We supply growers with plant counts, which are now made by people walking the greenhouse rows. We want a camera quadcopter that flies a set route over the seedling trays and brings back pictures for our counting software.

1. Quantity: 25 a year, built to order.
2. Cover 5,000 m² within 30 minutes, with one battery change allowed. Hover at least 15 minutes on a charge, with a fifth left.
3. Carry our counting camera, looking straight down: a 32 mm square board with M2 holes on a 26 mm square, and an 8 mm C-mount lens. Allow 70 g with its mounting. Pictures taken in flight must be sharp enough to count from.
4. There is no satellite signal. Our halls have beacons that send a 40 kHz sound ping and an 868 MHz radio packet together. The aircraft must hear them from every side.
5. Take-off mass under 1 kg. Full thrust at least twice the weight.
6. Fit a 600 x 600 mm landing place with the propellers at any angle, and a 240 mm high shelf.
7. Survive a landing at 1 m/s on two feet. Stand on a 15 degree slope. When it stands, only the legs and feet may be within 25 mm of the ground.
8. Work at 35 °C and in irrigation mist, but not under a hose. Flights are made with nobody in the rows.
9. A pilot must be able to stop the motors by radio even if the route computer hangs. There must also be a stop on the aircraft. Power must part by hand with all covers on.
10. A greenhouse worker changes the battery without tools.

Our shop mills, turns, bends and laser-cuts metal, welds, prints plastics by several methods, thermoforms, routs and assembles circuit boards. Suppliers do moulding, casting, extrusion, springs, finishing and cut tube. We don't machine carbon fibre ourselves.

---

**What has to be lifted, and for how long**

I start with mass, because it sets everything else. I budget 984 g, or 9.7 N, so each rotor carries 2.4 N in hover. Propeller size follows from the hover time. An 8 inch propeller needs about 13 W of ideal power for 2.4 N, and a 6 inch one about 18 W. With real losses I count 30 W and 40 W per motor. Four of them with the electronics draw about 127 W or 167 W. A 14.8 V, 3.0 Ah pack holds 44.4 Wh, of which 35.5 Wh may be used. That gives about 17 minutes with the larger propeller and under 13 with the smaller, so I take 8 inch. A 3.4 Ah pack would give 18 minutes, but it weighs 275 g against 243 g and would bring the aircraft to about 1,016 g.

The motors stand on a 450 mm diagonal, 318 mm apart, which leaves 115 mm between neighbouring discs. Over the blade tips the aircraft is 521 mm wide.

Each propeller sits directly on a bought 2208 outrunner of 900 rpm/V. Hover takes about 0.035 N m at 6,200 rpm, against 0.06 rated. Full speed takes 0.09 N m at 9,500 rpm, which is the motor's peak: 8.5 A on a controller channel good for 30 A. Full thrust is 5.6 N a rotor, 22.4 N in all, or 2.3 times the weight. Two small ball bearings carry each shaft, and a brass washer leads the thrust into the lower one's inner ring.

**Battery above, camera below**

The 243 g pack could hang underneath, but the camera has to look down from there and the ground is near. So the pack lies on top, over the centre, and the cameras and computer hang below in a belly. The lens front ends up 29 mm above the ground.

The arms are bought carbon tubes, 16 x 14 mm and 205 mm long, cut and drilled by their supplier. Full thrust bends one with 5.6 N x 140 mm = 0.78 N m. On a section modulus of 166 mm³ that is 5 MPa, so stiffness and mass decide. An aluminium tube of the same size weighs 26 g against 15 g and is less stiff. Four would cost 44 g that I don't have.

**Landing on two feet**

At 1 m/s the aircraft brings 0.49 J. If legs and frame together give about 8 mm, the peak is 120 N, or 60 N a foot. Each leg is an 8 x 7 mm carbon tube leaning 31 degrees. From the socket's mouth to the foot the sideways lever is 68 mm, so the moment is 4.1 N m and the stress 200 MPa. The supplier still has to state what this 0.5 mm wall bears.

That load then enters the frame. Where the arm ends, 44 mm from the centre, the decks must carry 60 N x 108 mm = 6.5 N m. A single 1 mm deck, about 43 mm wide there between its front windows, would see 900 MPa. A 2 mm deck would hold there, at 230 MPa against a yield of 500, but stay soft. I use two 1 mm decks with their middles 20 mm apart, which turn the moment into about 320 N of pull in one and push in the other. They are 7075-T6 sheet, laser-cut and anodised, since we don't cut carbon plate.

The clamps between the decks are split nylon halves. Their two M2.5 screws, at 0.15 N m, pull 300 N each and draw a 0.3 mm split shut. From then on the ears carry the load at 13 MPa, and the thin crown doesn't. At each root the lower half is milled aluminium, because screws enter its threads from both sides. A dowel there and a peg in each motor saddle enter holes in the tube, so the motors stand upright and at their radius without a jig.

**Shells and brackets at 25 a year**

No injection mould pays at this number. The belly, its floor, the trays, clamps and leg sockets are sintered in PA12, which lets me put collars, posts and ledges on 1 mm walls. The canopy is a large plain shell, so it is vacuum formed from ABS with a 0.8 mm wall. That asks for draft and no undercuts. Four pairs of magnets hold it with about 24 N, and a hand lifts it off. The lens holder is turned aluminium, because its length sets the focus.

**Sharp pictures and a steady autopilot**

In hover the rotors shake the frame at 103 Hz. The camera with its carrier, 64 g, stands on four silicone balls of 0.8 N/mm each: √(3,200/0.064)/2π = 36 Hz. The avionics tray, 53 g, hangs on four more at 39 Hz. Both should get about a sixth of the shake. A shim between lens and holder sets the back focus.

Eight 40 kHz receivers sit round the octagonal belly, one on each face. Our own ring-shaped board times all eight at once, starting from the radio packet. A tracking camera and a range sensor look down through the floor.

The vision computer takes 4 W. A finned sink with a 25 mm fan has about 7 K/W, so the chip runs 28 K above the belly's air, or roughly 70 °C in a 35 °C hall if that air is 7 K warmer. The chip's limit must be checked against this. Air enters through slots in the floor and leaves by the deck's windows and slots in two belly faces.

**Current, leads and stops**

The pack's own lead runs out under a hood in the canopy to an XT60 plug in the belly's rear wall. This is the disconnect, and it is reached with the covers on. The full 35 A passes through our power board, which also makes 5 V for the logic. Three leads from each motor loop over the end of its plate and run inside the arm, past rubber grommets, to the speed controller between the decks.

The radio receiver goes straight to the autopilot, so the pilot's stop doesn't depend on the vision computer. A button on the belly has the autopilot cut all four throttle signals.

**Building and servicing it**

Arms with motors, and legs with feet, are made up on the bench. The lower deck takes controller, power board, legs and arms, and the motor leads are soldered while it lies open. Upper deck and battery tray follow, then the avionics from below. The belly goes on with its receivers already wired. One lead joins it to the rest, plugged through the open bottom before the floor closes it. Propellers, battery and canopy come after the motor and stop tests, and the battery plug is always last. To change a pack, pull the plug, lift the canopy and open one strap.

**Check against the brief**

- 25 a year: every process is our shop's or a supplier's, and the only forming tool is the canopy's plug; the hours for each aircraft must be worked out.
- 5,000 m² in 30 minutes: to be tested. With two minutes for the change it needs 3 m² a second, in two flights of 14 minutes.
- 15 minutes' hover: to be tested. By estimate it is about 17 minutes (35.5 Wh at 127 W).
- Camera fit (32 mm board, M2 holes on 26 mm, C-mount) and direction: met. Its estimated 64 g, of 70 allowed, must be weighed. Sharpness: to be tested.
- Beacons from every side: a receiver every 45 degrees; range to be tested.
- Under 1 kg: to be tested. The pieces add up to about 955 g and the leads to 29 g more, so about 984 g. That leaves only 16 g, so the first aircraft must be weighed.
- Thrust: to be tested. By estimate it is 2.3 times the weight.
- Size: met, 521 x 521 mm of 600 x 600 and 211 mm high of 240.
- Landing: to be tested. Besides the legs, whose strength the supplier must state, the upper deck is the weak place, at an estimated 310 MPa on two diagonal feet against a yield of 500.
- Slope: about 24 degrees by estimate, from a 139 mm wide footprint; to be tested.
- Ground clearance: met, 29 mm under the lens against 25.
- Heat and mist: to be tested. Our two boards and the bought ones are varnished on the bench, with sockets, sensors, solder pads and the chip's face under the heat sink masked; the pads get theirs after soldering. But the belly is vented and the motors have only bearing shields. If water gets in, the slots need baffles and the motors sealed bearings.
- Stops and disconnect: provided, but the button needs a safer place; both stops are tested on each aircraft without propellers.
- Battery change without tools: met; plug, magnets (24 N) and strap part by hand.

Two more matters stay open. On the real decks I expect the frame to twist at about 50 Hz and the arms to flap at about 125 Hz. The second lies between hover and full speed, so the rotors pass through it. The shake there must be measured before release; to clear full speed's 158 Hz, the arms would have to be well over 1.6 times as stiff. And the propellers are open, because the mass budget has no room for guards. The rows are empty in flight, but the buyer must still say how far off the pilot and worker stand. Whoever plugs in the pack has a hand between the rear ones, so the autopilot is set to keep the throttle signals cut until everyone stands clear and the pilot frees them by radio, and to cut them again after landing. This must be tried without propellers. The stop button lies between the left ones, so pressing it while they turn is a hazard too; it needs a safer place.

design.py (build123d, millimetres) builds the pieces and their assembly, and ends with product, the parts list, where each made piece names the folder of its shop programs. Its other words: bodies: what moves as one, the first standing still; joins: how the copies of a body hold; joints: a tree, each at 0 in the pose drawn; cables: drawn only; order: each copy with the way it comes from, and how far; show: about six seconds of the product at work; in_place: wound, tied or threaded where it sits; yearly: how many are made in a year; spec: the ratings, loads, sizes and flows of such a product; drives: what moves each axis; tools: tool points with their payload; balances: it walks, flies, swims or balances. Part 1 of 2:

FILE: design.py
"""Greenhouse seedling-counting quadcopter. The nose points to +x; the feet stand on z = 0."""

import functools
import math
from bisect import bisect

from build123d import *


ON = (Align.CENTER, Align.CENTER, Align.MIN)
UNDER = (Align.CENTER, Align.CENTER, Align.MAX)
FLIP = Rot(180, 0, 0)
LEAD_IN = 0.3

# Fasteners, by thread size; clearance holes ISO 273 medium
CLEAR = {2: 2.4, 2.5: 2.9, 3: 3.4}
INSERT_LEN = {2: 3, 2.5: 4, 3: 4}
BOSS_D = {2: 6, 2.5: 7, 3: 8}
BOSS_H, PILOT_HOLE = 7, 1.8  # the pilot hole takes a 2.2 tapping screw

# Arms: front right, rear right, rear left, front left
ARM_ANGLES = (-45, -135, 135, 45)
ARM_Z = 153
MOTOR_R = 225
TUBE_D, TUBE_WALL, TUBE_LEN = 16, 1, 205
TUBE_START = 44
PIN_D, PIN_LEN, PIN_HOLE, PIN_PRESS = 2.5, 6, 2.6, 0.02  # a dowel at the root and a peg in each saddle clock the tube and place it lengthwise
PIN_TOP = TUBE_WALL + 0.5 - TUBE_D / 2
GROMMET_D, GROMMET_BORE, GROMMET_LEN, GROMMET_RIM = 14.4, 7, 3, 1  # tight in the tube and close round the three leads

# Split clamps: each pair lies between two plates, and its screws are tightened to 0.15 N m (300 N)
CLAMP_T, CLAMP_PITCH = 6, 21
CLAMP_H, SADDLE_H = 9.5, 12.5
CLAMP_GAP = 0.3  # the squeeze: the screws draw it shut, and from then on the ears bear their load (13 MPa) and not the crown
PEG_D, PEG_H, PEG_PITCH, PEG_HOLE = 2, 2, 10, 2.3  # locate each clamp half on its plate
INNER_R, OUTER_R = 50, 82
MOUNT_SPAN = 36

# Motor plate and motor: outrunner 2208, base holes on the 16 x 19 cross
PLATE_T, PLATE_EDGE, PLATE_BORE = 1, 3.5, 7.5
PLATE_VENT, PLATE_VENT_R, BACKING_WINDOW = 5, 8.5, (30, 23)
MOTOR_HOLES = [(r * math.cos(math.radians(a)), r * math.sin(math.radians(a))) for r, a in ((8, 45), (9.5, 135), (8, 225), (9.5, 315))]
MOTOR_Z = ARM_Z + SADDLE_H + PLATE_T
BASE_D, BASE_T, OUTLET_X, OUTLET_Z = 25, 3.5, 14, 1.8
BELL_D, BELL_FROM, BELL_TO = 27, 5, 20.5
RING_T, RING_TO = 1, 16.5
RING_GROOVES, RING_GROOVE = (9.5, 12.5), (0.6, 0.2)  # heights; width and depth
STATOR_D, STATOR_BORE, STATOR_H, STATOR_Z, TEETH = 22, 9, 8, 6.5, 12
MAGNETS, AIR_GAP = 14, 0.25
SHAFT_D, BEARING_D, BEARING_W, RACE_D = 3, 7, 3, 4.3
BEARING_ZS = (1.8, STATOR_Z + STATOR_H - BEARING_W)
CLIP_D, CLIP_GROOVE, CLIP_T = 6, 2.3, 0.6
WASHER_T = 0.3  # leads the thrust from the circlip into the lower bearing's inner ring alone
WASHER_Z = BEARING_ZS[0] - WASHER_T
SEAT_D, SEAT_Z, STUD_D, STUD_LEN = 12, 24.5, 5, 13

# Propeller 8 x 4.5 inch; blade stations: radius, chord, thickness
PROP_PITCH, HUB_D, HUB_H, BLADE_STEEPEST = 114, 13, 6, 28
BLADE = ((4, 8, 3.2), (12, 10, 2.6), (23, 15, 2), (38, 19, 1.7), (55, 19, 1.4), (72, 16, 1.2), (87, 12, 1), (97, 7.5, 0.8), (101.5, 3, 0.6))

# Deck
DECK_T = 1
DECK_Z = ARM_Z - CLAMP_H - DECK_T
UPPER_Z = ARM_Z + CLAMP_H
TOP_Z = UPPER_Z + DECK_T
TAB_W, TAB_R, DECK_FILLET = 28, 86, 3
UPPER_W, UPPER_WINDOW, ARM_SLOT, HEAD_HOLE = 92, (74, 70), (20, 13), 6.5
UPPER_BLEND = 40  # leads the front and rear bars round the head holes into the tabs
DECK_WINDOWS = ((0, 0, 22, 22), (36.5, 0, 35, 22), (41, 0, 26, 42), (-36.5, 0, 35, 14), (-31.5, 0, 25, 26), (0, 36.5, 22, 35), (0, -36.5, 22, 35))  # x, y, length, width
SPACERS, SPACER_H = [(sx * 16, sy * 40) for sx in (1, -1) for sy in (1, -1)], 2 * CLAMP_H  # tie the decks together and take the battery tray's screws

# Canopy; dome rows: radius, height of the ridges, how far the valleys between them fall (1: to the plug's foot)
CANOPY_WALL = 0.8
PLUG_Z, PLUG_R, LOBE_R = 141, 184, 161
DOME = ((0, 211, 0), (20, 210.5, 0.18), (40, 205.5, 0.48), (55, 197, 0.73), (70, 186, 1.03), (85, 177, 1.6), (100, 171.5, 2.5), (120, 167, 4), (140, 164.5, 5.7), (LOBE_R, 163, 7.3), (PLUG_R, 162, 8.6))
DOME_LEVELS = (PLUG_Z, 146, 151, 155.5, 159, 161.5, 163, 164.2, 165.5, 167.2, 169.3, 172, 175.5, 180, 185.5, 191.5, 197.5, 202.5, 206.5, 209, 210.3, 210.9)
RIM = ((75, 156), (105, 153.7), (125, 150.5), (145, 148), (170, 147.5))  # radius, height of the trimmed edge
HOOD_X, HOOD_Z, HOOD_EDGE, HOOD_DRAFT = -99, 180.5, 4, 4
HOOD_W, HOOD_LEN, HOOD_CORNER = 34, 70, 9
POST_R, POST_D, POST_ARM, DIMPLE_Z = 96, 9, (10, 3), 170
MAGNET_D, MAGNET_H, MAGNET_SHOWS = 6, 2, 0.7  # four pairs, about 6 N each, hold the canopy, which lifts off by hand
DIMPLE_D, DIMPLE_DRAFT = 7, 20

# Legs
LEG_D, LEG_WALL, LEG_LEN = 8, 0.5, 152
LEG_ROOT, LEG_LEAN, LEG_SPLAY = (64.5, 52.5), 31, 12
SOCKET_ROOT, SOCKET_D, SOCKET_LEN, SOCKET_FLANGE = 16, 11.5, 28, (7, 7)
LEG_SEAT, GLUE_PLAY = 8, 0.4
HEEL_FROM, HEEL_TO, HEEL_TIP, HEEL_ROOT, HEEL_ACROSS = 14, 20, 1, 9, (-10, 5)  # along and across the arm, from the outer clamp
LEG_SCREW = (-6.5, 10.5)  # holds the socket on the deck by itself; along and across the arm
FOOT_D, FOOT_LEN = 9, 9
FOOT_BORE = 7.7  # stretched over the leg

# Belly: an octagon, given by the distance of its main faces and their half width
FLOOR_Z, FLOOR_T = 75, 1.2
BELLY_Z = FLOOR_Z + FLOOR_T
BELLY_H = DECK_Z - BELLY_Z
BELLY_LOW, BELLY_HIGH = (50, 24), (60, 40)
BELLY_WALL, WEB_T = 1, 1
UPSTAND_W, UPSTAND_H, UPSTAND_STEP, UPSTAND_PLAY = 75, 15, 0.8, 0.3  # above a seam, the main faces run on up behind the canopy's rim
BELLY_SCREWS = [(sx * 20, sy * 53.5) for sx in (1, -1) for sy in (1, -1)]
FLOOR_SCREWS = [(43, 20), (-20, 43), (-43, -20), (20, -43)]
LIP_H, LIP_LEN, LIP_PLAY = 2, 26, 0.25
VENT_W, VENT_LEN = 2.5, 14
VENTS = [(x, y) for x in (22, 27, 32) for y in (23, -23)] + [(x, y) for x in (-29, -34, -39) for y in (9, -9)]
OUTLET_FACES, OUTLETS, OUTLET_PITCH, OUTLET_HEIGHT = (45, 135), 4, 5.5, 124  # the fan's air comes in through the floor and leaves by the two left facets

# Beacon receivers; stations: bearing, offset along the face, distance of the collar's mouth
EAR_Z = 100
EARS = ((0, 0, 60), (45, 0, 63), (90, 8, 60), (135, 0, 63), (180, 0, 60), (225, 0, 63), (270, -8, 60), (315, 0, 63))
COLLAR_D, COLLAR_LEN, COLLAR_MOUTH, COLLAR_LIP = 19, 10, 12, 1
CAN_D, CAN_LEN, CAN_PINS = 16, 12, 2  # ultrasonic cans inside the collars
BUTTON_AT, BUTTON_PAD, BUTTON_NECK = (16, 55.5, EAR_Z), (14, 4), 7
ANTENNA, ANTENNA_Z = (12, 36, 0.6), 128

# Crop camera: C-mount, 1 inch x 32, flange 17.526 from the image plane
LENS_X, LENS_Z, LENS_D = 8, 29, 30
LOCK_SCREWS = ((32, 0), (38, -90))  # height above the lens's front, bearing
LENS_BORE, IRIS_D, IRIS_Z = 20, 10, 38
GLASS_D, GLASS_EDGE, GLASS_SAG, GLASS_ZS = 22, 1.5, 2.5, (3.5, 24, 47)  # three elements
C_THREAD, C_PITCH, C_LEN, C_FLANGE = 25.4, 0.794, 4, 17.526
HOLDER_FLANGE, HOLDER_THREAD, HOLDER_BORE = 3, 6, 28
CAMERA_W, CAMERA_PITCH, CAMERA_CORNER = 32, 26, 3
SENSOR_H, IMAGE_H = 1.5, 0.9  # cover glass and image plane, from the board
SHIM_T = 0.5  # picked from a set of 0.05 to 1 when the back focus is set
CARRIER_T, CARRIER_D, CARRIER_R, LENS_ROOM = 2.5, 41, 27, 2
PCB_T = 1.6

# Hollow silicone damper balls, 0.8 N/mm each: avionics (53 g) and camera (64 g) ring at 39 and 36 Hz, and get a sixth of the rotors' shake at 103 Hz
DAMPER_D, DAMPER_H, DAMPER_NECK, DAMPER_GRIP, DAMPER_FLANGE = 10, 8, 5, 1, (7, 2)
DAMPER_EAR, DAMPER_RECESS, DAMPER_BOSS = 11.5, 8.4, 4
CARRIER_Z = BELLY_Z + DAMPER_BOSS + DAMPER_H
CAMERA_Z = CARRIER_Z + CARRIER_T + HOLDER_FLANGE
HOLDER_LEN = round(C_FLANGE + IMAGE_H - SHIM_T, 2)
LENS_LEN = CAMERA_Z - HOLDER_LEN - SHIM_T - LENS_Z

# Tracking camera and range sensor
TRACKER_AT, TRACKER_D, TRACKER_Z = (-11, -27), 17, 63
TRACKER_W, TRACKER_PITCH, MODULE_BOSS, MODULE_T = 23, 18, 6, 1.2
RANGER_AT, RANGER, RANGER_PITCH, RANGER_EYE = (-14, 28), (25, 12), 20, (9, 7)
MODULE_Z = BELLY_Z + MODULE_BOSS

# Boards; the 30.5 square is the standard flight stack's
STACK_PITCH, STANDOFF_H, STANDOFF_AF = 30.5, 8, 5.5
STACK_Z = DECK_Z + DECK_T + STANDOFF_H
ESC, ESC_PADS, ESC_PAD_Y, ESC_FEED = (40, 42), (10, 6, 2), 18.5, (-17, 3.9)
POWER_X, POWER, POWER_HOLES = -43, (25, 74), [(x, s * y) for x, y in ((-8.5, 13), (8.5, 22.5)) for s in (1, -1)]  # inside the belly, under the deck
POWER_OUT, POWER_PLUGS, WIRE_HOLE = (9.7, 3.9), ((-4.5, 32.5), (7.5, -32)), 2.4  # wires at +y and -y; sockets for autopilot and computer
POWER_Z = DECK_Z - STANDOFF_H
TRAY_T, TRAY_BAR, TRAY_DAMPERS = 2.5, 6, [(sx * 22.5, sy * 21) for sx in (1, -1) for sy in (1, -1)]
TRAY_Z = DECK_Z - DAMPER_H - TRAY_T
WING_Y, WING_STAY, WING_FOOT, WING_TRAVEL = 40, 3, 14, 2.5  # two wings carry the antennas; their feet catch the tray on the beacon board
RADIO, RADIO_AT = (18, 11, 3), (39, -13)
PILOT_W, PILOT_DROP, PLUG_H, PILOT_PLUG = 36, 4, 3, 6
COMPUTER, COMPUTER_PITCH, COMPUTER_DROP, CHIP = (56, 65), (49, 58), 12, (15, 1.5)
# the computer's sockets all face down: x, y, length, width, height
PORTS = {"crop": (22, 0, 4, 18, 3), "tracker": (-11, -24, 12, 4, 3), "supply": (-25, 16, 5, 7, 3), "serial": (2, -29.5, 8, 5, 3), "fan": (-19, 4, 3, 4, 3), "left": (-12, 30, 3, 3, 1.5), "right": (12, -30, 3, 3, 1.5)}
PILOT_Z, COMPUTER_Z = TRAY_Z - PILOT_DROP, TRAY_Z - COMPUTER_DROP
SINK_W, SINK_H, SINK_BASE, FINS, FIN_T = 25, 8, 1.5, 6, 1  # with its fan about 7 K/W
SINK_POST, SINK_CORNER, SINK_TAP, SINK_DRILL = 5.5, 1.5, 4.5, 1.6
SINK_Z = COMPUTER_Z - PCB_T - CHIP[1]
FAN_H, FAN_PITCH, FAN_BORE, FAN_HUB, FAN_BLADES = 7, 20, 23.6, 11, 7
BEACON_D, BEACON_BORE, BEACON_T, BEACON_Z = 102, 72, 0.8, 111
BEACON_FLAT = (337.5, 32.8)  # bearing and distance of the flat in its bore, where the radio lies
BEACON_SOCKET_R, BEACON_PORTS = 41, {"link": (157.5, 40), "range": (157.5, 46.5), "button": (55.5, 41), "antenna": (322.5, 47.5)}  # bearing, radius

# Battery: its own lead runs out under the hood and down to an XT60 socket in the belly's rear wall, where a hand pulls it
BATTERY, BATTERY_EDGE, LEAD_H = (86, 62, 22), 2, 8
BED_T, BED_PLAY, FENCE_T, FENCE_H, FENCE_LEAD_IN, BED_W, BED_CROSS = 2.5, 2, 1.4, 6.5, (0.6, 2), 40, 40
BED_WINDOW, BED_WINDOW_X, PAD_T = (28, 29), 26, 1
STRAP_W, STRAP_T, STRAP_ROOM = 20, 1, 1.3
XT60, XT60_KEY, XT60_WALL, XT60_NOSE, XT60_GRIP = (18.3, 15.5, 8.1), 2.5, 0.9, 7.5, 14  # the socket's body
XT60_PINS, XT60_PIN, XT60_TAIL, XT60_HOLE, XT60_ROOM = 7.2, 3.5, 16.4, 2.7, 1
XT60_X, XT60_Z = POWER_X - POWER[0] / 2, POWER_Z - PCB_T - XT60[2] / 2
BATTERY_Z = TOP_Z + BED_T + PAD_T


def square(pitch, other=None):
    return [(sx * pitch / 2, sy * (other or pitch) / 2) for sx in (1, -1) for sy in (1, -1)]


def polar(r, angle):
    return r * math.cos(math.radians(angle)), r * math.sin(math.radians(angle))


def octagon(far, half):
    return [(far, -half), (far, half), (half, far), (-half, far), (-far, half), (-far, -half), (-half, -far), (half, -far)]


def belly_at(z, wall=0):
    """Distance and half width of the belly's main faces at z above its lower edge, wall inside the skin."""
    far, half = (a + (b - a) * z / BELLY_H for a, b in zip(BELLY_LOW, BELLY_HIGH))
    return far - wall, half - wall * math.tan(math.radians(22.5))


def on_arms(r, points):
    """Points given along and across each arm, from radius r."""
    return [tuple(Vector(r + x, y).rotate(Axis.Z, a))[:2] for a in ARM_ANGLES for x, y in points]


CLAMP_HOLES, PEGS = ([(0, pitch / 2), (0, -pitch / 2)] for pitch in (CLAMP_PITCH, PEG_PITCH))
MOUNT_HOLES, MOUNT_PEGS = square(MOUNT_SPAN, CLAMP_PITCH), square(MOUNT_SPAN, PEG_PITCH)
INNER_HOLES, OUTER_HOLES = on_arms(INNER_R, CLAMP_HOLES), on_arms(OUTER_R, CLAMP_HOLES)
LEG_SCREWS = [(x, y) for x, y in on_arms(OUTER_R, [LEG_SCREW, (LEG_SCREW[0], -LEG_SCREW[1])]) if abs(y) > abs(x)]
# of each inner clamp's screws, one ties the upper deck down; the other, sunk through it, holds the arm before that deck goes on
TIE_HOLES, SUNK_HOLES = ([(x, y) for x, y in INNER_HOLES if (abs(y) < BATTERY[1] / 2) == under] for under in (False, True))
ESC_POSTS, POWER_POSTS = square(STACK_PITCH), [(POWER_X + x, y) for x, y in POWER_HOLES]
FAN_SCREWS = [(s * FAN_PITCH / 2, s * FAN_PITCH / 2) for s in (1, -1)]
CARRIER_FEET = [polar(CARRIER_R, a) for a in (0, 90, 180, 270)]
MODULE_SCREWS = [(TRACKER_AT[0] + x, TRACKER_AT[1] + y) for x, y in square(TRACKER_PITCH)] + [(RANGER_AT[0] + s * RANGER_PITCH / 2, RANGER_AT[1]) for s in (1, -1)]
SOCKET_AT = Vector(*polar(OUTER_R, 45), DECK_Z)
LEG_WAY = Vector(*polar(math.sin(math.radians(LEG_LEAN)), LEG_SPLAY), -math.cos(math.radians(LEG_LEAN)))
EAR_PLACES = [Rot(0, 0, a) * Pos(far, off, 0) * Rot(0, 90, 0) for a, off, far in EARS]
BELLY_SLOPE = math.degrees(math.atan((BELLY_HIGH[0] - BELLY_LOW[0]) / BELLY_H))


# ---------------------------------------------------------------- canopy

def dome(column, r):
    """A column of DOME at radius r, on a smooth curve through its rows."""
    k = min(bisect([row[0] for row in DOME], r), len(DOME) - 1)
    slopes = [(DOME[min(i + 1, len(DOME) - 1)][column] - DOME[i - 1][column]) / (DOME[min(i + 1, len(DOME) - 1)][0] - DOME[i - 1][0]) if i else 0 for i in (k - 1, k)]
    a, b = DOME[k - 1], DOME[k]
    step = b[0] - a[0]
    t = (r - a[0]) / step
    return (1 + 2 * t) * (1 - t) ** 2 * a[column] + t * t * (3 - 2 * t) * b[column] + step * t * (1 - t) * ((1 - t) * slopes[0] - t * slopes[1])


def arch(r, z):
    """How much of a lobe's full-shouldered arch is left at radius r and height z: 1 at the plug's foot, 0 on the ridge."""
    return 1 - ((z - PLUG_Z) / (dome(1, r) - PLUG_Z)) ** 3 - (r / PLUG_R) ** 30


def under_skin(p):
    """Positive inside the canopy's outer skin, negative outside."""
    r = math.hypot(p.X, p.Y)
    return arch(r, p.Z) - (dome(2, r) * (p.X ** 2 - p.Y ** 2) / r ** 2) ** 2


def skin_radius(z, angle):
    """Where the skin lies at height z, toward that angle from +x."""
    inside, outside = 0, PLUG_R
    for _ in range(45):
        r = (inside + outside) / 2
        inside, outside = (r, outside) if under_skin(Vector(*polar(r, angle), z)) > 0 else (inside, r)
    return inside


def dome_contour(z, wall, steps=10):
    """The four-lobed section at height z, wall inside the skin: one eighth from valley to ridge, mirrored and repeated."""
    valley, ridge, eighth = skin_radius(z, 0), skin_radius(z, 45), []
    for k in range(steps + 1):
        r = valley + (ridge - valley) * (1 - math.cos(math.pi * k / steps)) / 2
        angle = math.degrees(math.acos(min(math.sqrt(max(arch(r, z), 0)) / dome(2, r), 1))) / 2
        p = Vector(*polar(r, angle), z)
        inward = Vector(*(under_skin(p + way.direction / 1000) - under_skin(p - way.direction / 1000) for way in (Axis.X, Axis.Y, Axis.Z))).normalized()
        inward = {DOME_LEVELS[0]: Vector(inward.X, inward.Y, 0), DOME_LEVELS[-1]: Vector(0, 0, -1)}.get(z, inward)
        eighth.append(p + inward * wall - Vector(0, 0, PLUG_Z))
    quarter = eighth[:-1] + [Vector(p.Y, p.X, p.Z) for p in eighth[:0:-1]]
    points = [p.rotate(Axis.Z, turn) for turn in (0, 90, 180, 270) for p in quarter]
    return Wire([Edge.make_spline(points, periodic=True, parameters=list(range(len(points) + 1)))])


@functools.cache
def canopy_body(wall):
    """The dome with its lobes, lead hood and magnet seats as one solid, wall inside the skin; at the full wall it is the forming plug."""
    with BuildPart() as hood:
        with BuildSketch(Plane.XY.offset(1)):
            with Locations((HOOD_X + HOOD_LEN / 2, 0)):
                RectangleRounded(HOOD_LEN - 2 * wall, HOOD_W - 2 * wall, HOOD_CORNER - wall)
        extrude(amount=HOOD_Z - PLUG_Z - 1 - wall, taper=HOOD_DRAFT)
        fillet(hood.edges().group_by(Axis.Z)[-1], HOOD_EDGE - wall)
    with BuildPart() as body:
        add(Solid.make_loft([dome_contour(z, wall) for z in DOME_LEVELS]))
        add(hood.part)
        seat = DIMPLE_D / 2 + wall * math.tan(math.radians(45 - DIMPLE_DRAFT / 2))
        with Locations(*[(*polar(POST_R, a), DIMPLE_Z + CANOPY_WALL - wall - PLUG_Z) for a in ARM_ANGLES]):
            Cone(seat, seat + DIMPLE_D * math.tan(math.radians(DIMPLE_DRAFT)), DIMPLE_D, align=ON, mode=Mode.SUBTRACT)
    return body.part


def rim_line():
    """The trimmed edge's height over the radius, as a curve to sketch with."""
    return Edge.make_spline([Vector(r, z - PLUG_Z) for r, z in RIM], tangents=[Vector(1, 0), Vector(1, 0)])


def under_rim():
    """All that the trimming takes from below the canopy's edge."""
    rim = rim_line()
    with BuildPart() as waste:
        with BuildSketch(Plane.XZ):
            with BuildLine():
                add(rim)
                Polyline(rim @ 1, (PLUG_R + 5, (rim @ 1).Y), (PLUG_R + 5, -5), (0, -5), (0, (rim @ 0).Y), rim @ 0)
            make_face()
        revolve(axis=Axis.Z)
    return waste.part


def make_canopy():
    with BuildPart() as canopy:
        add(canopy_body(0))
        add(canopy_body(CANOPY_WALL), mode=Mode.SUBTRACT)
        add(under_rim(), mode=Mode.SUBTRACT)
        with PolarLocations(LOBE_R, 4, ARM_ANGLES[0]):
            Box(PLUG_R - LOBE_R + 5, 3 * TUBE_D, 4 * TUBE_D, align=(Align.MIN, Align.CENTER, Align.CENTER), mode=Mode.SUBTRACT)
    return canopy.part


def make_canopy_post():
    """The outer clamp's upper half, with an arm to a cup that takes its own magnet and centres the canopy's."""
    reach, top = POST_R - OUTER_R, DIMPLE_Z - MAGNET_SHOWS - ARM_Z
    with BuildPart() as post:
        with BuildSketch(Plane.XY.offset(CLAMP_H - POST_ARM[1])):
            SlotCenterPoint((reach / 2, 0), (reach, 0), POST_ARM[0])
            split(bisect_by=Plane.YZ)
        extrude(amount=POST_ARM[1])
        with Locations((reach, 0, CLAMP_H)):
            Cylinder(POST_D / 2, top - CLAMP_H, align=ON)
        Cylinder(TUBE_D / 2 + LEAD_IN, 4 * reach, rotation=(0, 90, 0), mode=Mode.SUBTRACT)
        add(clamp(CLAMP_H))
        with Locations((reach, 0, top)):
            bore = (MAGNET_D + GLUE_PLAY) / 2
            CounterSinkHole(bore, bore + LEAD_IN, 2 * MAGNET_H - MAGNET_SHOWS, 90)
    return post.part


def insert_holes(d, places, depth=None):
    """Holes for heat-set inserts, each down from its place, with a lead-in."""
    r, depth = (d + 1) / 2, depth or INSERT_LEN[d] + 1.8
    section = Face(Wire.make_polygon([(0, 0, 0), (r + LEAD_IN, 0, 0), (r, 0, -LEAD_IN), (r, 0, -depth), (0, 0, -depth)]))
    hole = Solid.revolve(section, 360, Axis.Z)
    return [hole.moved(place) for place in places]


# ---------------------------------------------------------------- deck and arms

def make_lower_deck():
    with BuildPart() as deck:
        with BuildSketch() as outline:
            far = BELLY_HIGH[0] - UPSTAND_STEP - BELLY_WALL - UPSTAND_PLAY
            Polygon(*octagon(far, sum(BELLY_HIGH) - far), align=None)
            for angle in (45, 135):
                Rectangle(2 * TAB_R, TAB_W, rotation=angle)
            for x, y, length, width in DECK_WINDOWS:
                with Locations((x, y)):
                    Rectangle(length, width, mode=Mode.SUBTRACT)
            fillet(outline.vertices(), DECK_FILLET - 1)
            with PolarLocations((INNER_R + OUTER_R) / 2, 4, ARM_ANGLES[0]):
                SlotOverall(*ARM_SLOT, mode=Mode.SUBTRACT)
            with Locations(*INNER_HOLES, *OUTER_HOLES):
                Circle(CLEAR[2.5] / 2, mode=Mode.SUBTRACT)
            with Locations(*ESC_POSTS, *POWER_POSTS, *SPACERS, *BELLY_SCREWS):
                Circle(CLEAR[3] / 2, mode=Mode.SUBTRACT)
            with Locations(*on_arms(INNER_R, [(0, 0)]), *LEG_SCREWS):
                Circle((PIN_D + 0.2) / 2, mode=Mode.SUBTRACT)
            with Locations(*on_arms(OUTER_R, PEGS)):
                Circle(PEG_HOLE / 2, mode=Mode.SUBTRACT)
            with Locations(*TRAY_DAMPERS):
                Circle(DAMPER_NECK / 2, mode=Mode.SUBTRACT)
        extrude(amount=DECK_T)
    return deck.part


def make_upper_deck():
    with BuildPart() as deck:
        with BuildSketch() as outline:
            Rectangle(UPPER_W, UPPER_W)
            for angle in (45, 135):
                Rectangle(2 * TAB_R, TAB_W, rotation=angle)
            at_head_hole = lambda v: math.isclose(abs(v.X), UPPER_W / 2)
            fillet(outline.vertices().filter_by(at_head_hole, reverse=True), DECK_FILLET + 1)
            fillet(outline.vertices().filter_by(at_head_hole), UPPER_BLEND)
            RectangleRounded(*UPPER_WINDOW, 4 * DECK_FILLET, mode=Mode.SUBTRACT)
            with PolarLocations((INNER_R + OUTER_R) / 2, 4, ARM_ANGLES[0]):
                SlotOverall(*ARM_SLOT, mode=Mode.SUBTRACT)
            with Locations(*TIE_HOLES, *OUTER_HOLES):
                Circle(CLEAR[2.5] / 2, mode=Mode.SUBTRACT)
            with Locations(*SUNK_HOLES):
                Circle(HEAD_HOLE / 2, mode=Mode.SUBTRACT)
            with Locations(*on_arms(INNER_R, PEGS), *on_arms(OUTER_R, PEGS)):
                Circle(PEG_HOLE / 2, mode=Mode.SUBTRACT)
            with Locations(*SPACERS):
                Circle(CLEAR[3] / 2, mode=Mode.SUBTRACT)
        extrude(amount=DECK_T)
    return deck.part


def mount_outline():
    """What the plates above and below a motor's two clamps share."""
    with BuildSketch() as outline:
        RectangleRounded(MOUNT_SPAN + 2 * PLATE_EDGE, CLAMP_PITCH + 2 * PLATE_EDGE, PLATE_EDGE)
        with Locations(*MOUNT_HOLES):
            Circle(CLEAR[2.5] / 2, mode=Mode.SUBTRACT)
        with Locations(*MOUNT_PEGS):
            Circle(PEG_HOLE / 2, mode=Mode.SUBTRACT)
    return outline.sketch


def make_motor_plate():
    with BuildPart() as plate:
        with BuildSketch():
            add(mount_outline())
            Circle(PLATE_BORE / 2, mode=Mode.SUBTRACT)
            with PolarLocations(PLATE_VENT_R, 4):
                Circle(PLATE_VENT / 2, mode=Mode.SUBTRACT)
            with Locations(*MOTOR_HOLES):
                Circle(CLEAR[3] / 2, mode=Mode.SUBTRACT)
        extrude(amount=PLATE_T)
    return plate.part


def make_backing_plate():
    with BuildPart() as plate:
        with BuildSketch():
            add(mount_outline())
            RectangleRounded(*BACKING_WINDOW, PLATE_EDGE, mode=Mode.SUBTRACT)
        extrude(amount=PLATE_T)
    return plate.part


def tube(d, wall, length):
    with BuildPart() as piece:
        with BuildSketch():
            Circle(d / 2)
            Circle(d / 2 - wall, mode=Mode.SUBTRACT)
        extrude(amount=length)
    return piece.part


def make_arm_tube():
    """Along z from its inner end; +x points down on the aircraft."""
    with BuildPart() as arm:
        add(tube(TUBE_D, TUBE_WALL, TUBE_LEN))
        for r, way in ((INNER_R, 90), (MOTOR_R - MOUNT_SPAN / 2, -90), (MOTOR_R + MOUNT_SPAN / 2, -90)):
            with Locations(Pos(0, 0, r - TUBE_START) * Rot(0, way, 0)):
                Cylinder(PIN_HOLE / 2, TUBE_D, align=ON, mode=Mode.SUBTRACT)
    return arm.part


def clamp(height, hole=CLEAR[2.5], sintered=True):
    """Half a split clamp above the tube's axis, which runs along x."""
    with BuildPart() as half:
        with BuildSketch(Plane.XY.offset(CLAMP_GAP / 2)):
            SlotCenterToCenter(CLAMP_PITCH, CLAMP_T, rotation=90)
            with Locations(*CLAMP_HOLES):
                Circle(hole / 2, mode=Mode.SUBTRACT)
        extrude(amount=height - CLAMP_GAP / 2)
        Cylinder(TUBE_D / 2, CLAMP_T, rotation=(0, 90, 0), mode=Mode.SUBTRACT)
        if sintered:
            with Locations(*[Rot(0, way, 0) * Pos(0, 0, CLAMP_T / 2) for way in (90, -90)]):
                Cone(TUBE_D / 2, TUBE_D / 2 + LEAD_IN, LEAD_IN, align=UNDER, mode=Mode.SUBTRACT)
            with Locations(*[(x, y, height) for x, y in PEGS]):
                Cylinder(PEG_D / 2, PEG_H, align=ON)
            chamfer(half.edges().group_by(Axis.Z)[-1], LEAD_IN)
    return half.part


def make_clamp_half():
    return clamp(CLAMP_H)


def make_motor_saddle():
    """A peg in its bore goes through the tube's wall"""
    with BuildPart() as saddle:
        add(clamp(SADDLE_H))
        with Locations((0, 0, TUBE_D / 2 - TUBE_WALL - LEAD_IN)):
            Cone(PIN_D / 2 - LEAD_IN, PIN_D / 2, LEAD_IN, align=UNDER)
            Cylinder(PIN_D / 2, 2 * TUBE_WALL, align=ON)
    return saddle.part


def make_root_seat():
    """Tapped M2.5 through, for the deck's screws from below and the clamp's from above, and reamed tight for its dowel"""
    with BuildPart() as seat:
        add(clamp(CLAMP_H, 2.5, False))
        Hole((PIN_D - PIN_PRESS) / 2)
    return seat.part


def make_grommet():
    with BuildPart() as grommet:
        Cylinder(TUBE_D / 2, GROMMET_RIM, align=ON)
        Cylinder(GROMMET_D / 2, GROMMET_LEN, align=UNDER)
        Hole(GROMMET_BORE / 2)
        fillet(grommet.edges().group_by(Axis.Z)[-1], GROMMET_RIM / 2)
    return grommet.part


# ---------------------------------------------------------------- legs

def make_left_socket():
    """Front left and rear right; its origin lies under the outer clamp, whose pegs locate it. A heel leads the landing's moment into the arm tube."""
    root = Plane(Vector(*LEG_ROOT, DECK_Z) - SOCKET_AT, z_dir=LEG_WAY)
    arm, tube_z = Rot(0, 0, ARM_ANGLES[3]), ARM_Z - DECK_Z
    holes = [arm * Pos(x, y) for x, y in CLAMP_HOLES]
    with BuildPart() as socket:
        with Locations(root.offset(SOCKET_LEN)):
            Cone(SOCKET_ROOT / 2, SOCKET_D / 2, SOCKET_LEN + SOCKET_D / 2, align=UNDER)
        split(bisect_by=Plane.XY, keep=Keep.BOTTOM)
        with BuildSketch():
            SlotCenterToCenter(CLAMP_PITCH, SOCKET_FLANGE[0], rotation=135)
            SlotCenterPoint((arm * Pos(LEG_SCREW[0] / 2, LEG_SCREW[1])).position, (arm * Pos(LEG_SCREW)).position, BOSS_D[2] - 0.5)
        extrude(amount=-SOCKET_FLANGE[1])
        with BuildSketch(Plane(arm * Plane.XZ.offset(-HEEL_ACROSS[1]).location)):
            edge, top = TAB_R - OUTER_R + 1, tube_z - TUBE_D / 2 + 1
            Polygon((-CLAMP_T / 2, -HEEL_ROOT), (edge, -HEEL_ROOT), (HEEL_TO, -HEEL_TIP), (HEEL_TO, top), (HEEL_FROM, top), (edge, 0), (-CLAMP_T / 2, 0), align=None)
        extrude(amount=HEEL_ACROSS[1] - HEEL_ACROSS[0])
        with Locations(arm * Pos(0, 0, tube_z) * Rot(0, 90, 0)):
            Cylinder(TUBE_D / 2, 2 * HEEL_TO, align=ON, mode=Mode.SUBTRACT)
        add(insert_holes(2.5, holes), mode=Mode.SUBTRACT)
        with Locations(*[arm * Pos(x, y) for x, y in PEGS]):
            Hole(PEG_HOLE / 2, PEG_H - DECK_T + 0.5)
        with Locations(arm * Pos(LEG_SCREW)):
            CounterSinkHole(PILOT_HOLE / 2, PILOT_HOLE / 2 + LEAD_IN, SOCKET_FLANGE[1], 90)
        bore = (LEG_D + GLUE_PLAY) / 2
        with Locations(root.offset(SOCKET_LEN)):
            CounterSinkHole(bore, bore + 2 * LEAD_IN, SOCKET_LEN - LEG_SEAT, 90)
    return socket.part


def make_right_socket():
    with BuildPart() as socket:
        add(make_left_socket())
        mirror(about=Plane.XZ, mode=Mode.REPLACE)
    return socket.part


def make_leg():
    return tube(LEG_D, LEG_WALL, LEG_LEN)


def make_foot():
    """A rubber end cap; the leg's end lies at z = 0."""
    ball = (DECK_Z - FOOT_D / 2) / math.cos(math.radians(LEG_LEAN)) - LEG_SEAT - LEG_LEN
    with BuildPart() as foot:
        with Locations((0, 0, ball)):
            Sphere(FOOT_D / 2, arc_size1=0, align=ON)
            Cylinder(FOOT_D / 2, FOOT_LEN + ball, align=UNDER)
        Cylinder(FOOT_BORE / 2, FOOT_LEN, align=UNDER, mode=Mode.SUBTRACT)
    return foot.part


# ---------------------------------------------------------------- belly

def belly_body(wall):
    with BuildPart() as body:
        for z in (0, BELLY_H):
            with BuildSketch(Plane.XY.offset(z)):
                Polygon(*octagon(*belly_at(z, wall)), align=None)
        loft(ruled=True)
    return body.part


def make_belly():
    shelf, ears = BEACON_Z - BELLY_Z, Pos(0, 0, EAR_Z - BELLY_Z)
    button = Plane((BUTTON_AT[0], BUTTON_AT[1], BUTTON_AT[2] - BELLY_Z), z_dir=(0, 1, 0))
    with BuildPart() as collar:
        Cylinder(COLLAR_D / 2, COLLAR_LEN, align=UNDER)
        fillet(collar.edges().group_by(Axis.Z)[-1], 2)
    with BuildPart() as belly:
        add(belly_body(0))
        add(belly_body(BELLY_WALL), mode=Mode.SUBTRACT)
        # posts for the floor and the beacon board, each on a web
        with PolarLocations(0, 4), Locations(FLOOR_SCREWS[0]):
            Cylinder(BOSS_D[3] / 2, BOSS_H, align=ON)
            Box(BELLY_HIGH[0] - FLOOR_SCREWS[0][0], WEB_T, shelf, align=(Align.MIN, Align.CENTER, Align.MIN))
            with Locations((0, 0, shelf)):
                Cylinder(BOSS_D[2.5] / 2, BOSS_H, align=UNDER)
        # lugs for the deck's screws
        with BuildSketch(Plane.XY.offset(BELLY_H)):
            for x, y in BELLY_SCREWS:
                SlotCenterPoint((x, y + math.copysign(BOSS_H / 2, y)), (x, y), BOSS_D[3])
        extrude(amount=-BOSS_H)
        # a ledge along each main face, and on it an upstand that closes the deck's side
        with BuildSketch(Plane.XY.offset(BELLY_H)):
            with PolarLocations(BELLY_HIGH[0] - UPSTAND_STEP - BELLY_WALL, 4):
                Rectangle(UPSTAND_STEP + BELLY_WALL, UPSTAND_W, align=(Align.MIN, Align.CENTER))
        extrude(amount=-LIP_H)
        add(belly_body(0), mode=Mode.INTERSECT)
        with BuildSketch(Plane.XY.offset(BELLY_H)):
            with PolarLocations(BELLY_HIGH[0] - UPSTAND_STEP - BELLY_WALL / 2, 4):
                Rectangle(BELLY_WALL, UPSTAND_W)
        extrude(amount=UPSTAND_H)
        # window for the battery's plug, and the air outlets
        with BuildSketch(Plane.YZ.offset(XT60_X)):
            with Locations((0, XT60_Z - BELLY_Z)):
                RectangleRounded(XT60[1] + 2 * XT60_ROOM, XT60[2] + 2 * XT60_ROOM, XT60_ROOM)
        extrude(amount=-XT60_GRIP, mode=Mode.SUBTRACT)
        for angle in OUTLET_FACES:
            with BuildSketch(Plane((*polar(BELLY_HIGH[0], angle), OUTLET_HEIGHT - BELLY_Z), x_dir=(*polar(1, angle + 90), 0), z_dir=(*polar(1, angle), 0))):
                with GridLocations(OUTLET_PITCH, 0, OUTLETS, 1):
                    SlotOverall(VENT_LEN, VENT_W, rotation=90)
            extrude(amount=BELLY_HIGH[0] / 4, mode=Mode.SUBTRACT)
        add(insert_holes(3, [Pos(x, y, BELLY_H) for x, y in BELLY_SCREWS] + [Pos(x, y) * FLIP for x, y in FLOOR_SCREWS]), mode=Mode.SUBTRACT)
        add(insert_holes(2.5, [Pos(x, y, shelf) for x, y in FLOOR_SCREWS]), mode=Mode.SUBTRACT)
        # receiver collars: each can goes in from inside, up to the lip
        with Locations(*[ears * place for place in EAR_PLACES]):
            add(collar.part)
            CounterSinkHole(COLLAR_MOUTH / 2, COLLAR_MOUTH / 2 + LEAD_IN, COLLAR_LEN, 90)
            with Locations(Pos(0, 0, -COLLAR_LEN) * FLIP):
                bore = (CAN_D + GLUE_PLAY) / 2
                CounterSinkHole(bore, bore + LEAD_IN, COLLAR_LEN - COLLAR_LIP, 90)
        # pad for the safety button
        with Locations(button):
            Cylinder(BUTTON_PAD[0] / 2, BUTTON_PAD[1], align=UNDER)
            Hole((BUTTON_NECK + GLUE_PLAY) / 2, BUTTON_PAD[1] + 1)
    return belly.part


def make_belly_floor():
    feet = [(LENS_X + x, y) for x, y in CARRIER_FEET]
    with BuildPart() as floor:
        with BuildSketch():
            Polygon(*octagon(*BELLY_LOW), align=None)
        extrude(amount=FLOOR_T)
        with BuildSketch(Plane.XY.offset(FLOOR_T)):
            with PolarLocations(sum(belly_at(0, BELLY_WALL + LIP_PLAY)) / math.sqrt(2) - WEB_T / 2, 4, 45):
                Rectangle(WEB_T, LIP_LEN)
        extrude(amount=LIP_H)
        chamfer(floor.edges().group_by(Axis.Z)[-1], LEAD_IN)
        with Locations((0, 0, FLOOR_T)):
            with Locations(*feet):
                Cylinder(DAMPER_EAR / 2, DAMPER_BOSS, align=ON)
            with Locations(*MODULE_SCREWS):
                Cylinder(BOSS_D[2] / 2 - 0.5, MODULE_BOSS, align=ON)
        with Locations(*[Pos(x, y) * FLIP for x, y in feet]):
            CounterBoreHole(DAMPER_NECK / 2, DAMPER_EAR / 2 - WEB_T, FLOOR_T + DAMPER_BOSS - DAMPER_GRIP)
        with Locations(*[(x, y, FLOOR_T + MODULE_BOSS) for x, y in MODULE_SCREWS]):
            CounterSinkHole(PILOT_HOLE / 2, PILOT_HOLE / 2 + LEAD_IN, MODULE_BOSS, 90)
        with BuildSketch():
            with Locations((LENS_X, 0)):
                Circle(LENS_D / 2 + LENS_ROOM)
            with Locations(TRACKER_AT):
                Circle(TRACKER_D / 2 + LEAD_IN)
            with Locations(RANGER_AT):
                RectangleRounded(RANGER_EYE[0] + 3, RANGER_EYE[1] + 3, 2)
            with Locations(*VENTS):
                SlotOverall(VENT_LEN, VENT_W, rotation=90)
            with Locations(*FLOOR_SCREWS):
                Circle(CLEAR[3] / 2)
        extrude(amount=FLOOR_T, mode=Mode.SUBTRACT)
    return floor.part


def make_camera_carrier():
    drop = INSERT_LEN[2] + 1.5
    with BuildPart() as carrier:
        with BuildSketch():
            Circle(CARRIER_D / 2)
            for angle in (0, 90):
                SlotCenterToCenter(2 * CARRIER_R, DAMPER_EAR, rotation=angle)
        extrude(amount=CARRIER_T)
        with Locations(*[(x, y, CARRIER_T) for x, y in CARRIER_FEET]):
            CounterBoreHole(DAMPER_NECK / 2, DAMPER_RECESS / 2, CARRIER_T - DAMPER_GRIP)
        with Locations(*[(x, y, CARRIER_T) for x, y in square(CAMERA_PITCH)]):
            Cylinder(BOSS_D[2] / 2, drop, align=UNDER)
        add(insert_holes(2, [Pos(x, y, CARRIER_T) for x, y in square(CAMERA_PITCH)], drop), mode=Mode.SUBTRACT)
        with Locations((0, 0, CARRIER_T)):
            CounterSinkHole(LENS_D / 2 + 0.2, LENS_D / 2 + 0.2 + LEAD_IN, drop, 90)
    return carrier.part


def make_lens_holder():
    """C-mount thread at z = 0; the camera board lies on the square flange."""
    with BuildPart() as holder:
        with BuildSketch(Plane.XY.offset(HOLDER_LEN)):
            RectangleRounded(CAMERA_W, CAMERA_W, CAMERA_CORNER)
            with Locations(*square(CAMERA_PITCH)):
                Circle(CLEAR[2] / 2, mode=Mode.SUBTRACT)
        extrude(amount=-HOLDER_FLANGE)
        Cylinder(LENS_D / 2, HOLDER_LEN - HOLDER_FLANGE, align=ON)
        chamfer(holder.edges().group_by(Axis.Z)[0], LEAD_IN)
        with Locations((0, 0, HOLDER_LEN)):
            Hole(HOLDER_BORE / 2, HOLDER_LEN - HOLDER_THREAD)
        Hole(C_THREAD / 2)
    return holder.part


def make_avionics_tray():
    """Its posts and wings point down from z = 0."""
    pilot, computer = square(STACK_PITCH), square(*COMPUTER_PITCH)
    wing = ANTENNA[1] / 2 + WEB_T
    with BuildPart() as tray:
        with BuildSketch():
            RectangleRounded(STACK_PITCH + TRAY_BAR, STACK_PITCH + TRAY_BAR, TRAY_BAR / 2)
            RectangleRounded(STACK_PITCH - TRAY_BAR, STACK_PITCH - TRAY_BAR, TRAY_BAR / 2, mode=Mode.SUBTRACT)
            with Locations(*TRAY_DAMPERS):
                Circle(DAMPER_EAR / 2)
            for x, y in computer:
                end = Vector(math.copysign(wing - WING_STAY / 2, x), math.copysign(WING_Y - WING_STAY / 2 - 0.2, y))
                SlotCenterPoint((Vector(x, y) + end) / 2, end, WING_STAY)
            # shelf for the radio receiver
            with Locations((STACK_PITCH / 2, RADIO_AT[1])):
                RectangleRounded(RADIO_AT[0] + RADIO[0] / 4 - STACK_PITCH / 2, RADIO[1] - 2, 2, align=(Align.MIN, Align.CENTER))
        extrude(amount=TRAY_T)
        with Locations((0, 0, TRAY_T)):
            with Locations(*pilot):
                Cylinder(BOSS_D[3] / 2, TRAY_T + PILOT_DROP, align=UNDER)
            with Locations(*computer):
                Cylinder(BOSS_D[2.5] / 2, TRAY_T + COMPUTER_DROP, align=UNDER)
            with PolarLocations(WING_Y - WEB_T / 2, 2, 90):
                Box(WEB_T, 2 * wing, ANTENNA[0] + WEB_T, align=UNDER)
                Box(WEB_T, WING_FOOT, TRAY_Z + TRAY_T - BEACON_Z - BEACON_T - WING_TRAVEL, align=UNDER)
        with Locations(*[Pos(x, y) * FLIP for x, y in TRAY_DAMPERS]):
            CounterBoreHole(DAMPER_NECK / 2, DAMPER_RECESS / 2, TRAY_T - DAMPER_GRIP, TRAY_T)
        add(insert_holes(3, [Pos(x, y, -PILOT_DROP) * FLIP for x, y in pilot], TRAY_T + PILOT_DROP), mode=Mode.SUBTRACT)
        add(insert_holes(2.5, [Pos(x, y, -COMPUTER_DROP) * FLIP for x, y in computer]), mode=Mode.SUBTRACT)
    return tray.part


def make_heat_sink():
    """Each outer gap ends at a post that is tapped M2 for the fan."""
    pitch = (SINK_W - FIN_T) / (FINS - 1)
    with BuildPart() as sink:
        Box(SINK_W, SINK_W, SINK_H, align=ON)
        with BuildSketch(Plane.XY.offset(SINK_H)):
            with GridLocations(0, pitch, 1, FINS - 3):
                Rectangle(SINK_W, pitch - FIN_T)
            with PolarLocations(0, 2), Locations((-SINK_POST, pitch * (FINS - 2) / 2)):
                RectangleRounded(SINK_W, pitch - FIN_T, SINK_CORNER)
        extrude(amount=SINK_BASE - SINK_H, mode=Mode.SUBTRACT)
        with Locations(*[(x, y, SINK_H) for x, y in FAN_SCREWS]):
            CounterBoreHole(SINK_DRILL / 2, 1, SINK_TAP)
    return sink.part


def bed_windows():
    with BuildSketch() as windows:
        with GridLocations(2 * BED_WINDOW_X, 0, 2, 1):
            RectangleRounded(*BED_WINDOW, 4)
    return windows.sketch


def make_battery_tray():
    end, side = BATTERY[0] / 2 + BED_PLAY, BATTERY[1] / 2 + BED_PLAY
    with BuildPart() as tray:
        with BuildSketch():
            RectangleRounded(2 * (end + FENCE_T), BED_W, 1)
            RectangleRounded(BED_CROSS, 2 * (side + FENCE_T), 1)
        extrude(amount=BED_T + FENCE_H)
        # the pack's pocket, flared at its mouth
        for z, flare in ((0, 0), (FENCE_H - FENCE_LEAD_IN[1], 0), (FENCE_H, FENCE_LEAD_IN[0])):
            with BuildSketch(Plane.XY.offset(BED_T + z)):
                Rectangle(2 * (end + flare), 2 * (side + flare))
        loft(ruled=True, mode=Mode.SUBTRACT)
        # four ears
        with BuildSketch():
            for x, y in SPACERS:
                SlotCenterPoint((x, math.copysign(side, y)), (x, y), BOSS_D[3] - 1)
        extrude(amount=BED_T)
        with BuildSketch():
            with Locations(*SPACERS):
                Circle(CLEAR[3] / 2)
            add(bed_windows())
            with GridLocations(0, BATTERY[1] + 2 * BED_T, 1, 2):
                Rectangle(STRAP_W + 1, 2 * BED_T)
        extrude(amount=BED_T + FENCE_H, mode=Mode.SUBTRACT)
        Box(STRAP_W + 1, 2 * side, STRAP_ROOM, align=ON, mode=Mode.SUBTRACT)
    return tray.part


def make_battery_pad():
    """Self-adhesive foam, on which the strapped pack doesn't slide"""
    with BuildPart() as pad:
        with BuildSketch():
            RectangleRounded(BATTERY[0] + 2, BED_W - 2, 2)
            add(bed_windows(), mode=Mode.SUBTRACT)
        extrude(amount=PAD_T)
    return pad.part


# ---------------------------------------------------------------- the maker's own boards; their parts face down

def make_power_board():
    with BuildPart() as board:
        with BuildSketch():
            RectangleRounded(*POWER, 3)
            with Locations(*POWER_HOLES):
                Circle(1.6, mode=Mode.SUBTRACT)
            with Locations((POWER_OUT[0], 0)), GridLocations(0, 2 * POWER_OUT[1], 1, 2):
                Circle(WIRE_HOLE / 2, mode=Mode.SUBTRACT)
            with Locations((XT60_TAIL - POWER[0] / 2, 0)), GridLocations(0, XT60_PINS, 1, 2):
                Circle(XT60_HOLE / 2, mode=Mode.SUBTRACT)
        extrude(amount=PCB_T)
    return board.part


def make_beacon_board():
    with BuildPart() as board:
        with BuildSketch() as ring:
            Circle(BEACON_D / 2)
            Circle(BEACON_BORE / 2, mode=Mode.SUBTRACT)
            with PolarLocations(BEACON_FLAT[1], 1, -BEACON_FLAT[0]):
                Rectangle(BEACON_BORE / 2 - BEACON_FLAT[1] + 1, BEACON_BORE / 2, align=(Align.MIN, Align.CENTER))
            fillet(ring.edges().filter_by(GeomType.LINE).vertices(), 3)
            with Locations(*[(x, -y) for x, y in FLOOR_SCREWS]):
                Circle(1.35, mode=Mode.SUBTRACT)
        extrude(amount=BEACON_T)
    return board.part


# ---------------------------------------------------------------- the bought motor, all parts about its base's underside

def turned(*outline):
    """A solid of revolution through (radius, z) corners."""
    with BuildPart() as piece:
        with BuildSketch(Plane.XZ):
            Polygon(*outline, align=None)
        revolve(axis=Axis.Z)
    return piece.part


def make_motor_base():
    r, top = BASE_D / 2, STATOR_Z + STATOR_H
    seat, ledge = BEARING_D / 2, BEARING_D / 2 - 0.5
    with BuildPart() as base:
        add(turned((seat, 0), (r - 1, 0), (r, 1), (r, BASE_T), (STATOR_BORE / 2 + 0.7, BASE_T), (STATOR_BORE / 2 + 0.7, STATOR_Z), (STATOR_BORE / 2, STATOR_Z), (STATOR_BORE / 2, top),
                   (seat, top), (seat, BEARING_ZS[1]), (ledge, BEARING_ZS[1]), (ledge, BEARING_ZS[0] + BEARING_W), (seat, BEARING_ZS[0] + BEARING_W)))
        with BuildSketch():
            Circle(r - 1.3)
            Circle(STATOR_BORE / 2 + 1.5, mode=Mode.SUBTRACT)
            for angle in (45, 135):
                Rectangle(BASE_D, 6, rotation=angle, mode=Mode.SUBTRACT)
        extrude(amount=BASE_T, mode=Mode.SUBTRACT)
        with BuildSketch(Plane.YZ.offset(OUTLET_X)):
            with Locations((0, OUTLET_Z)):
                SlotOverall(6.6, 2.6)
        extrude(amount=-4)
        with Locations(*MOTOR_HOLES):
            Hole(1.5)
    return base.part


def make_motor_stator():
    with BuildPart() as stator:
        with BuildSketch(Plane.XY.offset(STATOR_Z)):
            Circle(STATOR_D / 2)
            Circle(STATOR_D / 2 - 0.8, mode=Mode.SUBTRACT)
            with PolarLocations(STATOR_D / 2, TEETH, 180 / TEETH):
                Rectangle(3, 1.4, mode=Mode.SUBTRACT)
            with PolarLocations(STATOR_D / 2 - 3.4, TEETH):
                Rectangle(6, 1.6)
            Circle(STATOR_BORE / 2 + 1.3)
            Circle(STATOR_BORE / 2, mode=Mode.SUBTRACT)
        extrude(amount=STATOR_H)
    return stator.part

def make_motor_winding():
    """Twelve coils and the ring of wire that links them."""
    inner, outer = STATOR_BORE / 2 + 2, STATOR_D / 2 - 1.1
    with BuildPart() as coil:
        for x, width in ((inner, 3.1), (outer, 4.6)):
            with BuildSketch(Plane.YZ.offset(x)):
                RectangleRounded(width, STATOR_H + width - 2, width / 3)
        loft(ruled=True)
        Box(STATOR_D, 1.6, STATOR_H, mode=Mode.SUBTRACT)
    with BuildPart() as winding:
        with Locations((0, 0, STATOR_Z + STATOR_H / 2)), PolarLocations(0, TEETH):
            add(coil.part)
        add(turned((inner + 0.3, STATOR_Z - 1.2), (inner + 1.2, STATOR_Z - 1.2), (inner + 1.2, STATOR_Z - 0.3), (inner + 0.3, STATOR_Z - 0.3)))
    return winding.part


def make_motor_shaft():
    r, groove, under = SHAFT_D / 2, CLIP_GROOVE / 2, WASHER_Z - CLIP_T - 0.05
    return turned((0, 0), (r, 0), (r, under), (groove, under), (groove, WASHER_Z), (r, WASHER_Z), (r, BELL_TO), (SEAT_D / 2 - 2, BELL_TO), (SEAT_D / 2 - 2, SEAT_Z - 2), (SEAT_D / 2, SEAT_Z - 1), (SEAT_D / 2, SEAT_Z),
                  (STUD_D / 2, SEAT_Z), (STUD_D / 2, SEAT_Z + STUD_LEN - 0.5), (STUD_D / 2 - 0.5, SEAT_Z + STUD_LEN), (0, SEAT_Z + STUD_LEN))


def make_motor_bell():
    r, hub = BELL_D / 2, STATOR_Z + STATOR_H
    with BuildPart() as bell:
        add(turned((SHAFT_D / 2, hub), (RACE_D / 2, hub), (RACE_D / 2, hub + 1), (4, hub + 2), (4, BELL_TO - 1.5), (r - 2, BELL_TO - 1.5), (r - 2, RING_TO - 1), (r - RING_T, RING_TO - 1), (r - RING_T, RING_TO),
                   (r, RING_TO), (r, BELL_TO - 0.8), (r - 0.8, BELL_TO), (SHAFT_D / 2, BELL_TO)))
        with BuildSketch(Plane.XY.offset(BELL_TO)) as windows:
            Circle(r - 2.3)
            Circle(5.2, mode=Mode.SUBTRACT)
            for angle in (0, 60, 120):
                Rectangle(BELL_D, 2.2, rotation=angle, mode=Mode.SUBTRACT)
            fillet(windows.vertices(), 1)
        extrude(amount=-2, mode=Mode.SUBTRACT)
    return bell.part


def make_motor_ring():
    r, (width, depth) = BELL_D / 2, RING_GROOVE
    grooves = [corner for z in RING_GROOVES for corner in ((r, z - width / 2), (r - depth, z), (r, z + width / 2))]
    return turned((r - RING_T, BELL_FROM), (r, BELL_FROM), *grooves, (r, RING_TO), (r - RING_T, RING_TO))


def make_motor_magnets():
    """Fourteen separate magnets, drawn as one ring with their adhesive"""
    r = BELL_D / 2 - RING_T
    with BuildPart() as magnets:
        with BuildSketch(Plane.XY.offset(STATOR_Z)):
            Circle(r)
            Circle(STATOR_D / 2 + AIR_GAP, mode=Mode.SUBTRACT)
            with PolarLocations(r - 1.3, MAGNETS):
                Rectangle(2, 1, mode=Mode.SUBTRACT)
        extrude(amount=STATOR_H)
    return magnets.part


def make_inner_ring():
    return tube(RACE_D, (RACE_D - SHAFT_D) / 2, BEARING_W)


def make_outer_ring():
    return tube(BEARING_D, (BEARING_D - RACE_D) / 2 - 0.05, BEARING_W)


def make_thrust_washer():
    return tube(RACE_D, (RACE_D - SHAFT_D) / 2, WASHER_T)


def make_circlip():
    with BuildPart() as clip:
        with BuildSketch():
            Circle(CLIP_D / 2)
            Circle(CLIP_GROOVE / 2, mode=Mode.SUBTRACT)
            Rectangle(CLIP_D, 0.85 * CLIP_GROOVE, align=(Align.MIN, Align.CENTER), mode=Mode.SUBTRACT)
        extrude(amount=CLIP_T)
    return clip.part


def make_ccw_propeller():
    """Turns anticlockwise seen from above: the leading edge is the higher one."""
    with BuildPart() as blade:
        for r, chord, thick in BLADE:
            pitch = min(math.degrees(math.atan(PROP_PITCH / (2 * math.pi * r))), BLADE_STEEPEST)
            with BuildSketch(Plane((r, 0, HUB_H / 2), x_dir=(0, *polar(1, pitch)), z_dir=(1, 0, 0))):
                with BuildLine():
                    foil = [(0.5, 0), (0.42, 0.42), (0.15, 0.7), (-0.2, 0.5), (-0.46, 0.05), (-0.5, -0.15), (-0.44, -0.25), (-0.15, -0.2), (0.2, -0.25), (0.43, -0.3)]
                    Spline(*[(u * chord, (v - 0.2) * thick) for u, v in foil], periodic=True)
                make_face()
        loft()
    with BuildPart() as propeller:
        Cylinder(HUB_D / 2, HUB_H, align=ON)
        with PolarLocations(0, 2):
            add(blade.part)
        Hole(STUD_D / 2 + 0.02)
    return propeller.part


def make_cw_propeller():
    with BuildPart() as propeller:
        add(make_ccw_propeller())
        mirror(about=Plane.XZ, mode=Mode.REPLACE)
    return propeller.part


# ---------------------------------------------------------------- bought electronics

def module(size, holes, d, above=(), below=(), thick=PCB_T):
    """A bought board with its mounting holes; above and below: its chips and sockets as x, y, length, width, height."""
    with BuildPart() as board:
        with BuildSketch():
            RectangleRounded(*size, 2.5)
            with Locations(*holes):
                Circle(d / 2, mode=Mode.SUBTRACT)
        extrude(amount=thick)
        for parts, z, align in ((above, thick, ON), (below, 0, UNDER)):
            for x, y, *box in parts:
                with Locations((x, y, z)):
                    Box(*box, align=align)
    return board.part


def make_speed_controller():
    pads = [(sx * x, sy * ESC_PAD_Y, 2.8, 4, 0.3) for x in ESC_PADS for sx in (1, -1) for sy in (1, -1)]
    switches = [(sx * x, sy * y, 3.3, 3.3, 1) for x in ESC_PADS for y in (8.5, 12.7) for sx in (1, -1) for sy in (1, -1)]
    feeds = [(ESC_FEED[0], s * ESC_FEED[1], 5, 5, 0.3) for s in (1, -1)]
    return module(ESC, square(STACK_PITCH), 3.2, pads + switches + feeds + [(0, 0, 24, 7, 1.6), (ESC[0] / 2 - 2.5, 0, 4.5, 10, PLUG_H)], [(x + 4, y, 5, 5, 1) for x, y in square(9, 14)])


def make_autopilot():
    edge = PILOT_W / 2 - 2.25
    sockets = [(x, y, 4.5, 10, PLUG_H) for x, y in square(2 * edge, 2 * PILOT_PLUG)] + [(PORTS["serial"][0], edge, 8, 4.5, PLUG_H)]
    return module((PILOT_W, PILOT_W), square(STACK_PITCH), 3.2, sockets + [(0, 0, 14, 14, 1.4)], [(3, 3, 4, 4, 1), (-4, -4, 3, 3, 1)])


def make_computer():
    sockets = [(x, -y, *box) for x, y, *box in PORTS.values()]
    return module(COMPUTER, square(*COMPUTER_PITCH), 2.75, sockets + [(0, 0, CHIP[0], CHIP[0], CHIP[1]), (8, -23, 12, 9, 1)], [(6, -4, 14, 14, 1), (-12, 20, 14, 12, 1.4)])


def make_fan():
    """It blows toward z = 0. Frame and impeller are drawn as one"""
    with BuildPart() as fan:
        with BuildSketch():
            RectangleRounded(SINK_W, SINK_W, 2)
            Circle(FAN_BORE / 2, mode=Mode.SUBTRACT)
            with Locations(*square(FAN_PITCH)):
                Circle(CLEAR[2] / 2, mode=Mode.SUBTRACT)
        extrude(amount=FAN_H)
        Cylinder(FAN_HUB / 2, FAN_H - 0.5, align=ON)
        for angle in (45, 135):
            Box(SINK_W, 1.2, 1, rotation=(0, 0, angle), align=ON)
        with PolarLocations((FAN_HUB + FAN_BORE) / 4 - 0.7, FAN_BLADES), Locations((0, 0, FAN_H / 2 + 0.5)):
            Box((FAN_BORE - FAN_HUB) / 2, 5, 0.5, rotation=(40, 0, 0))
    return fan.part


def make_radio_receiver():
    """In its sleeve, with a ceramic antenna at its +x end; it hangs from z = 0."""
    with BuildPart() as radio:
        Box(*RADIO, align=UNDER)
        with Locations((RADIO[0] / 2 - 2, 0, -RADIO[2])):
            Box(3, 3, 3, align=UNDER)
    return radio.part


def make_crop_camera():
    return module((CAMERA_W, CAMERA_W), square(CAMERA_PITCH), 2.2, [(CAMERA_W / 2 - 3, 0, 5, 18, 2), (-2, 0, 9, 9, 1)], [(0, 0, 14, 14, SENSOR_H)])


def make_lens():
    """Front at z = 0, with focus and iris rings and their lock screws; inside, the seats of its elements and the iris."""
    r, t, end = LENS_D / 2, C_THREAD / 2, LENS_LEN + C_LEN
    outside = ((r - 1.2, 2), (r - 1.2, 0), (r + 0.5, 0), (r + 0.5, 5), (r - 0.3, 6), (r - 0.3, 27), (r, 27), (r, 34.5), (r - 0.6, 34.5), (r - 0.6, 35.5), (r, 35.5), (r, 42), (r - 0.6, 42), (r - 0.6, LENS_LEN), (t, LENS_LEN), (t, end))
    seat = lambda z: ((LENS_BORE / 2, z + GLASS_EDGE), (GLASS_D / 2, z + GLASS_EDGE), (GLASS_D / 2, z), (LENS_BORE / 2, z))
    iris = ((LENS_BORE / 2, IRIS_Z + 0.5), (IRIS_D / 2, IRIS_Z + 0.5), (IRIS_D / 2, IRIS_Z), (LENS_BORE / 2, IRIS_Z))
    with BuildPart() as lens:
        add(turned(*outside, (LENS_BORE / 2, end), *seat(GLASS_ZS[2]), *iris, *seat(GLASS_ZS[1]), *seat(GLASS_ZS[0]), (LENS_BORE / 2, 3)))
        for z, angle in LOCK_SCREWS:
            with Locations(Rot(0, 0, angle) * Pos(r - 1, 0, z) * Rot(0, 90, 0)):
                Cylinder(1, 3, align=ON)
                with Locations((0, 0, 3)):
                    Cylinder(1.75, 3.5, align=ON)
    return lens.part
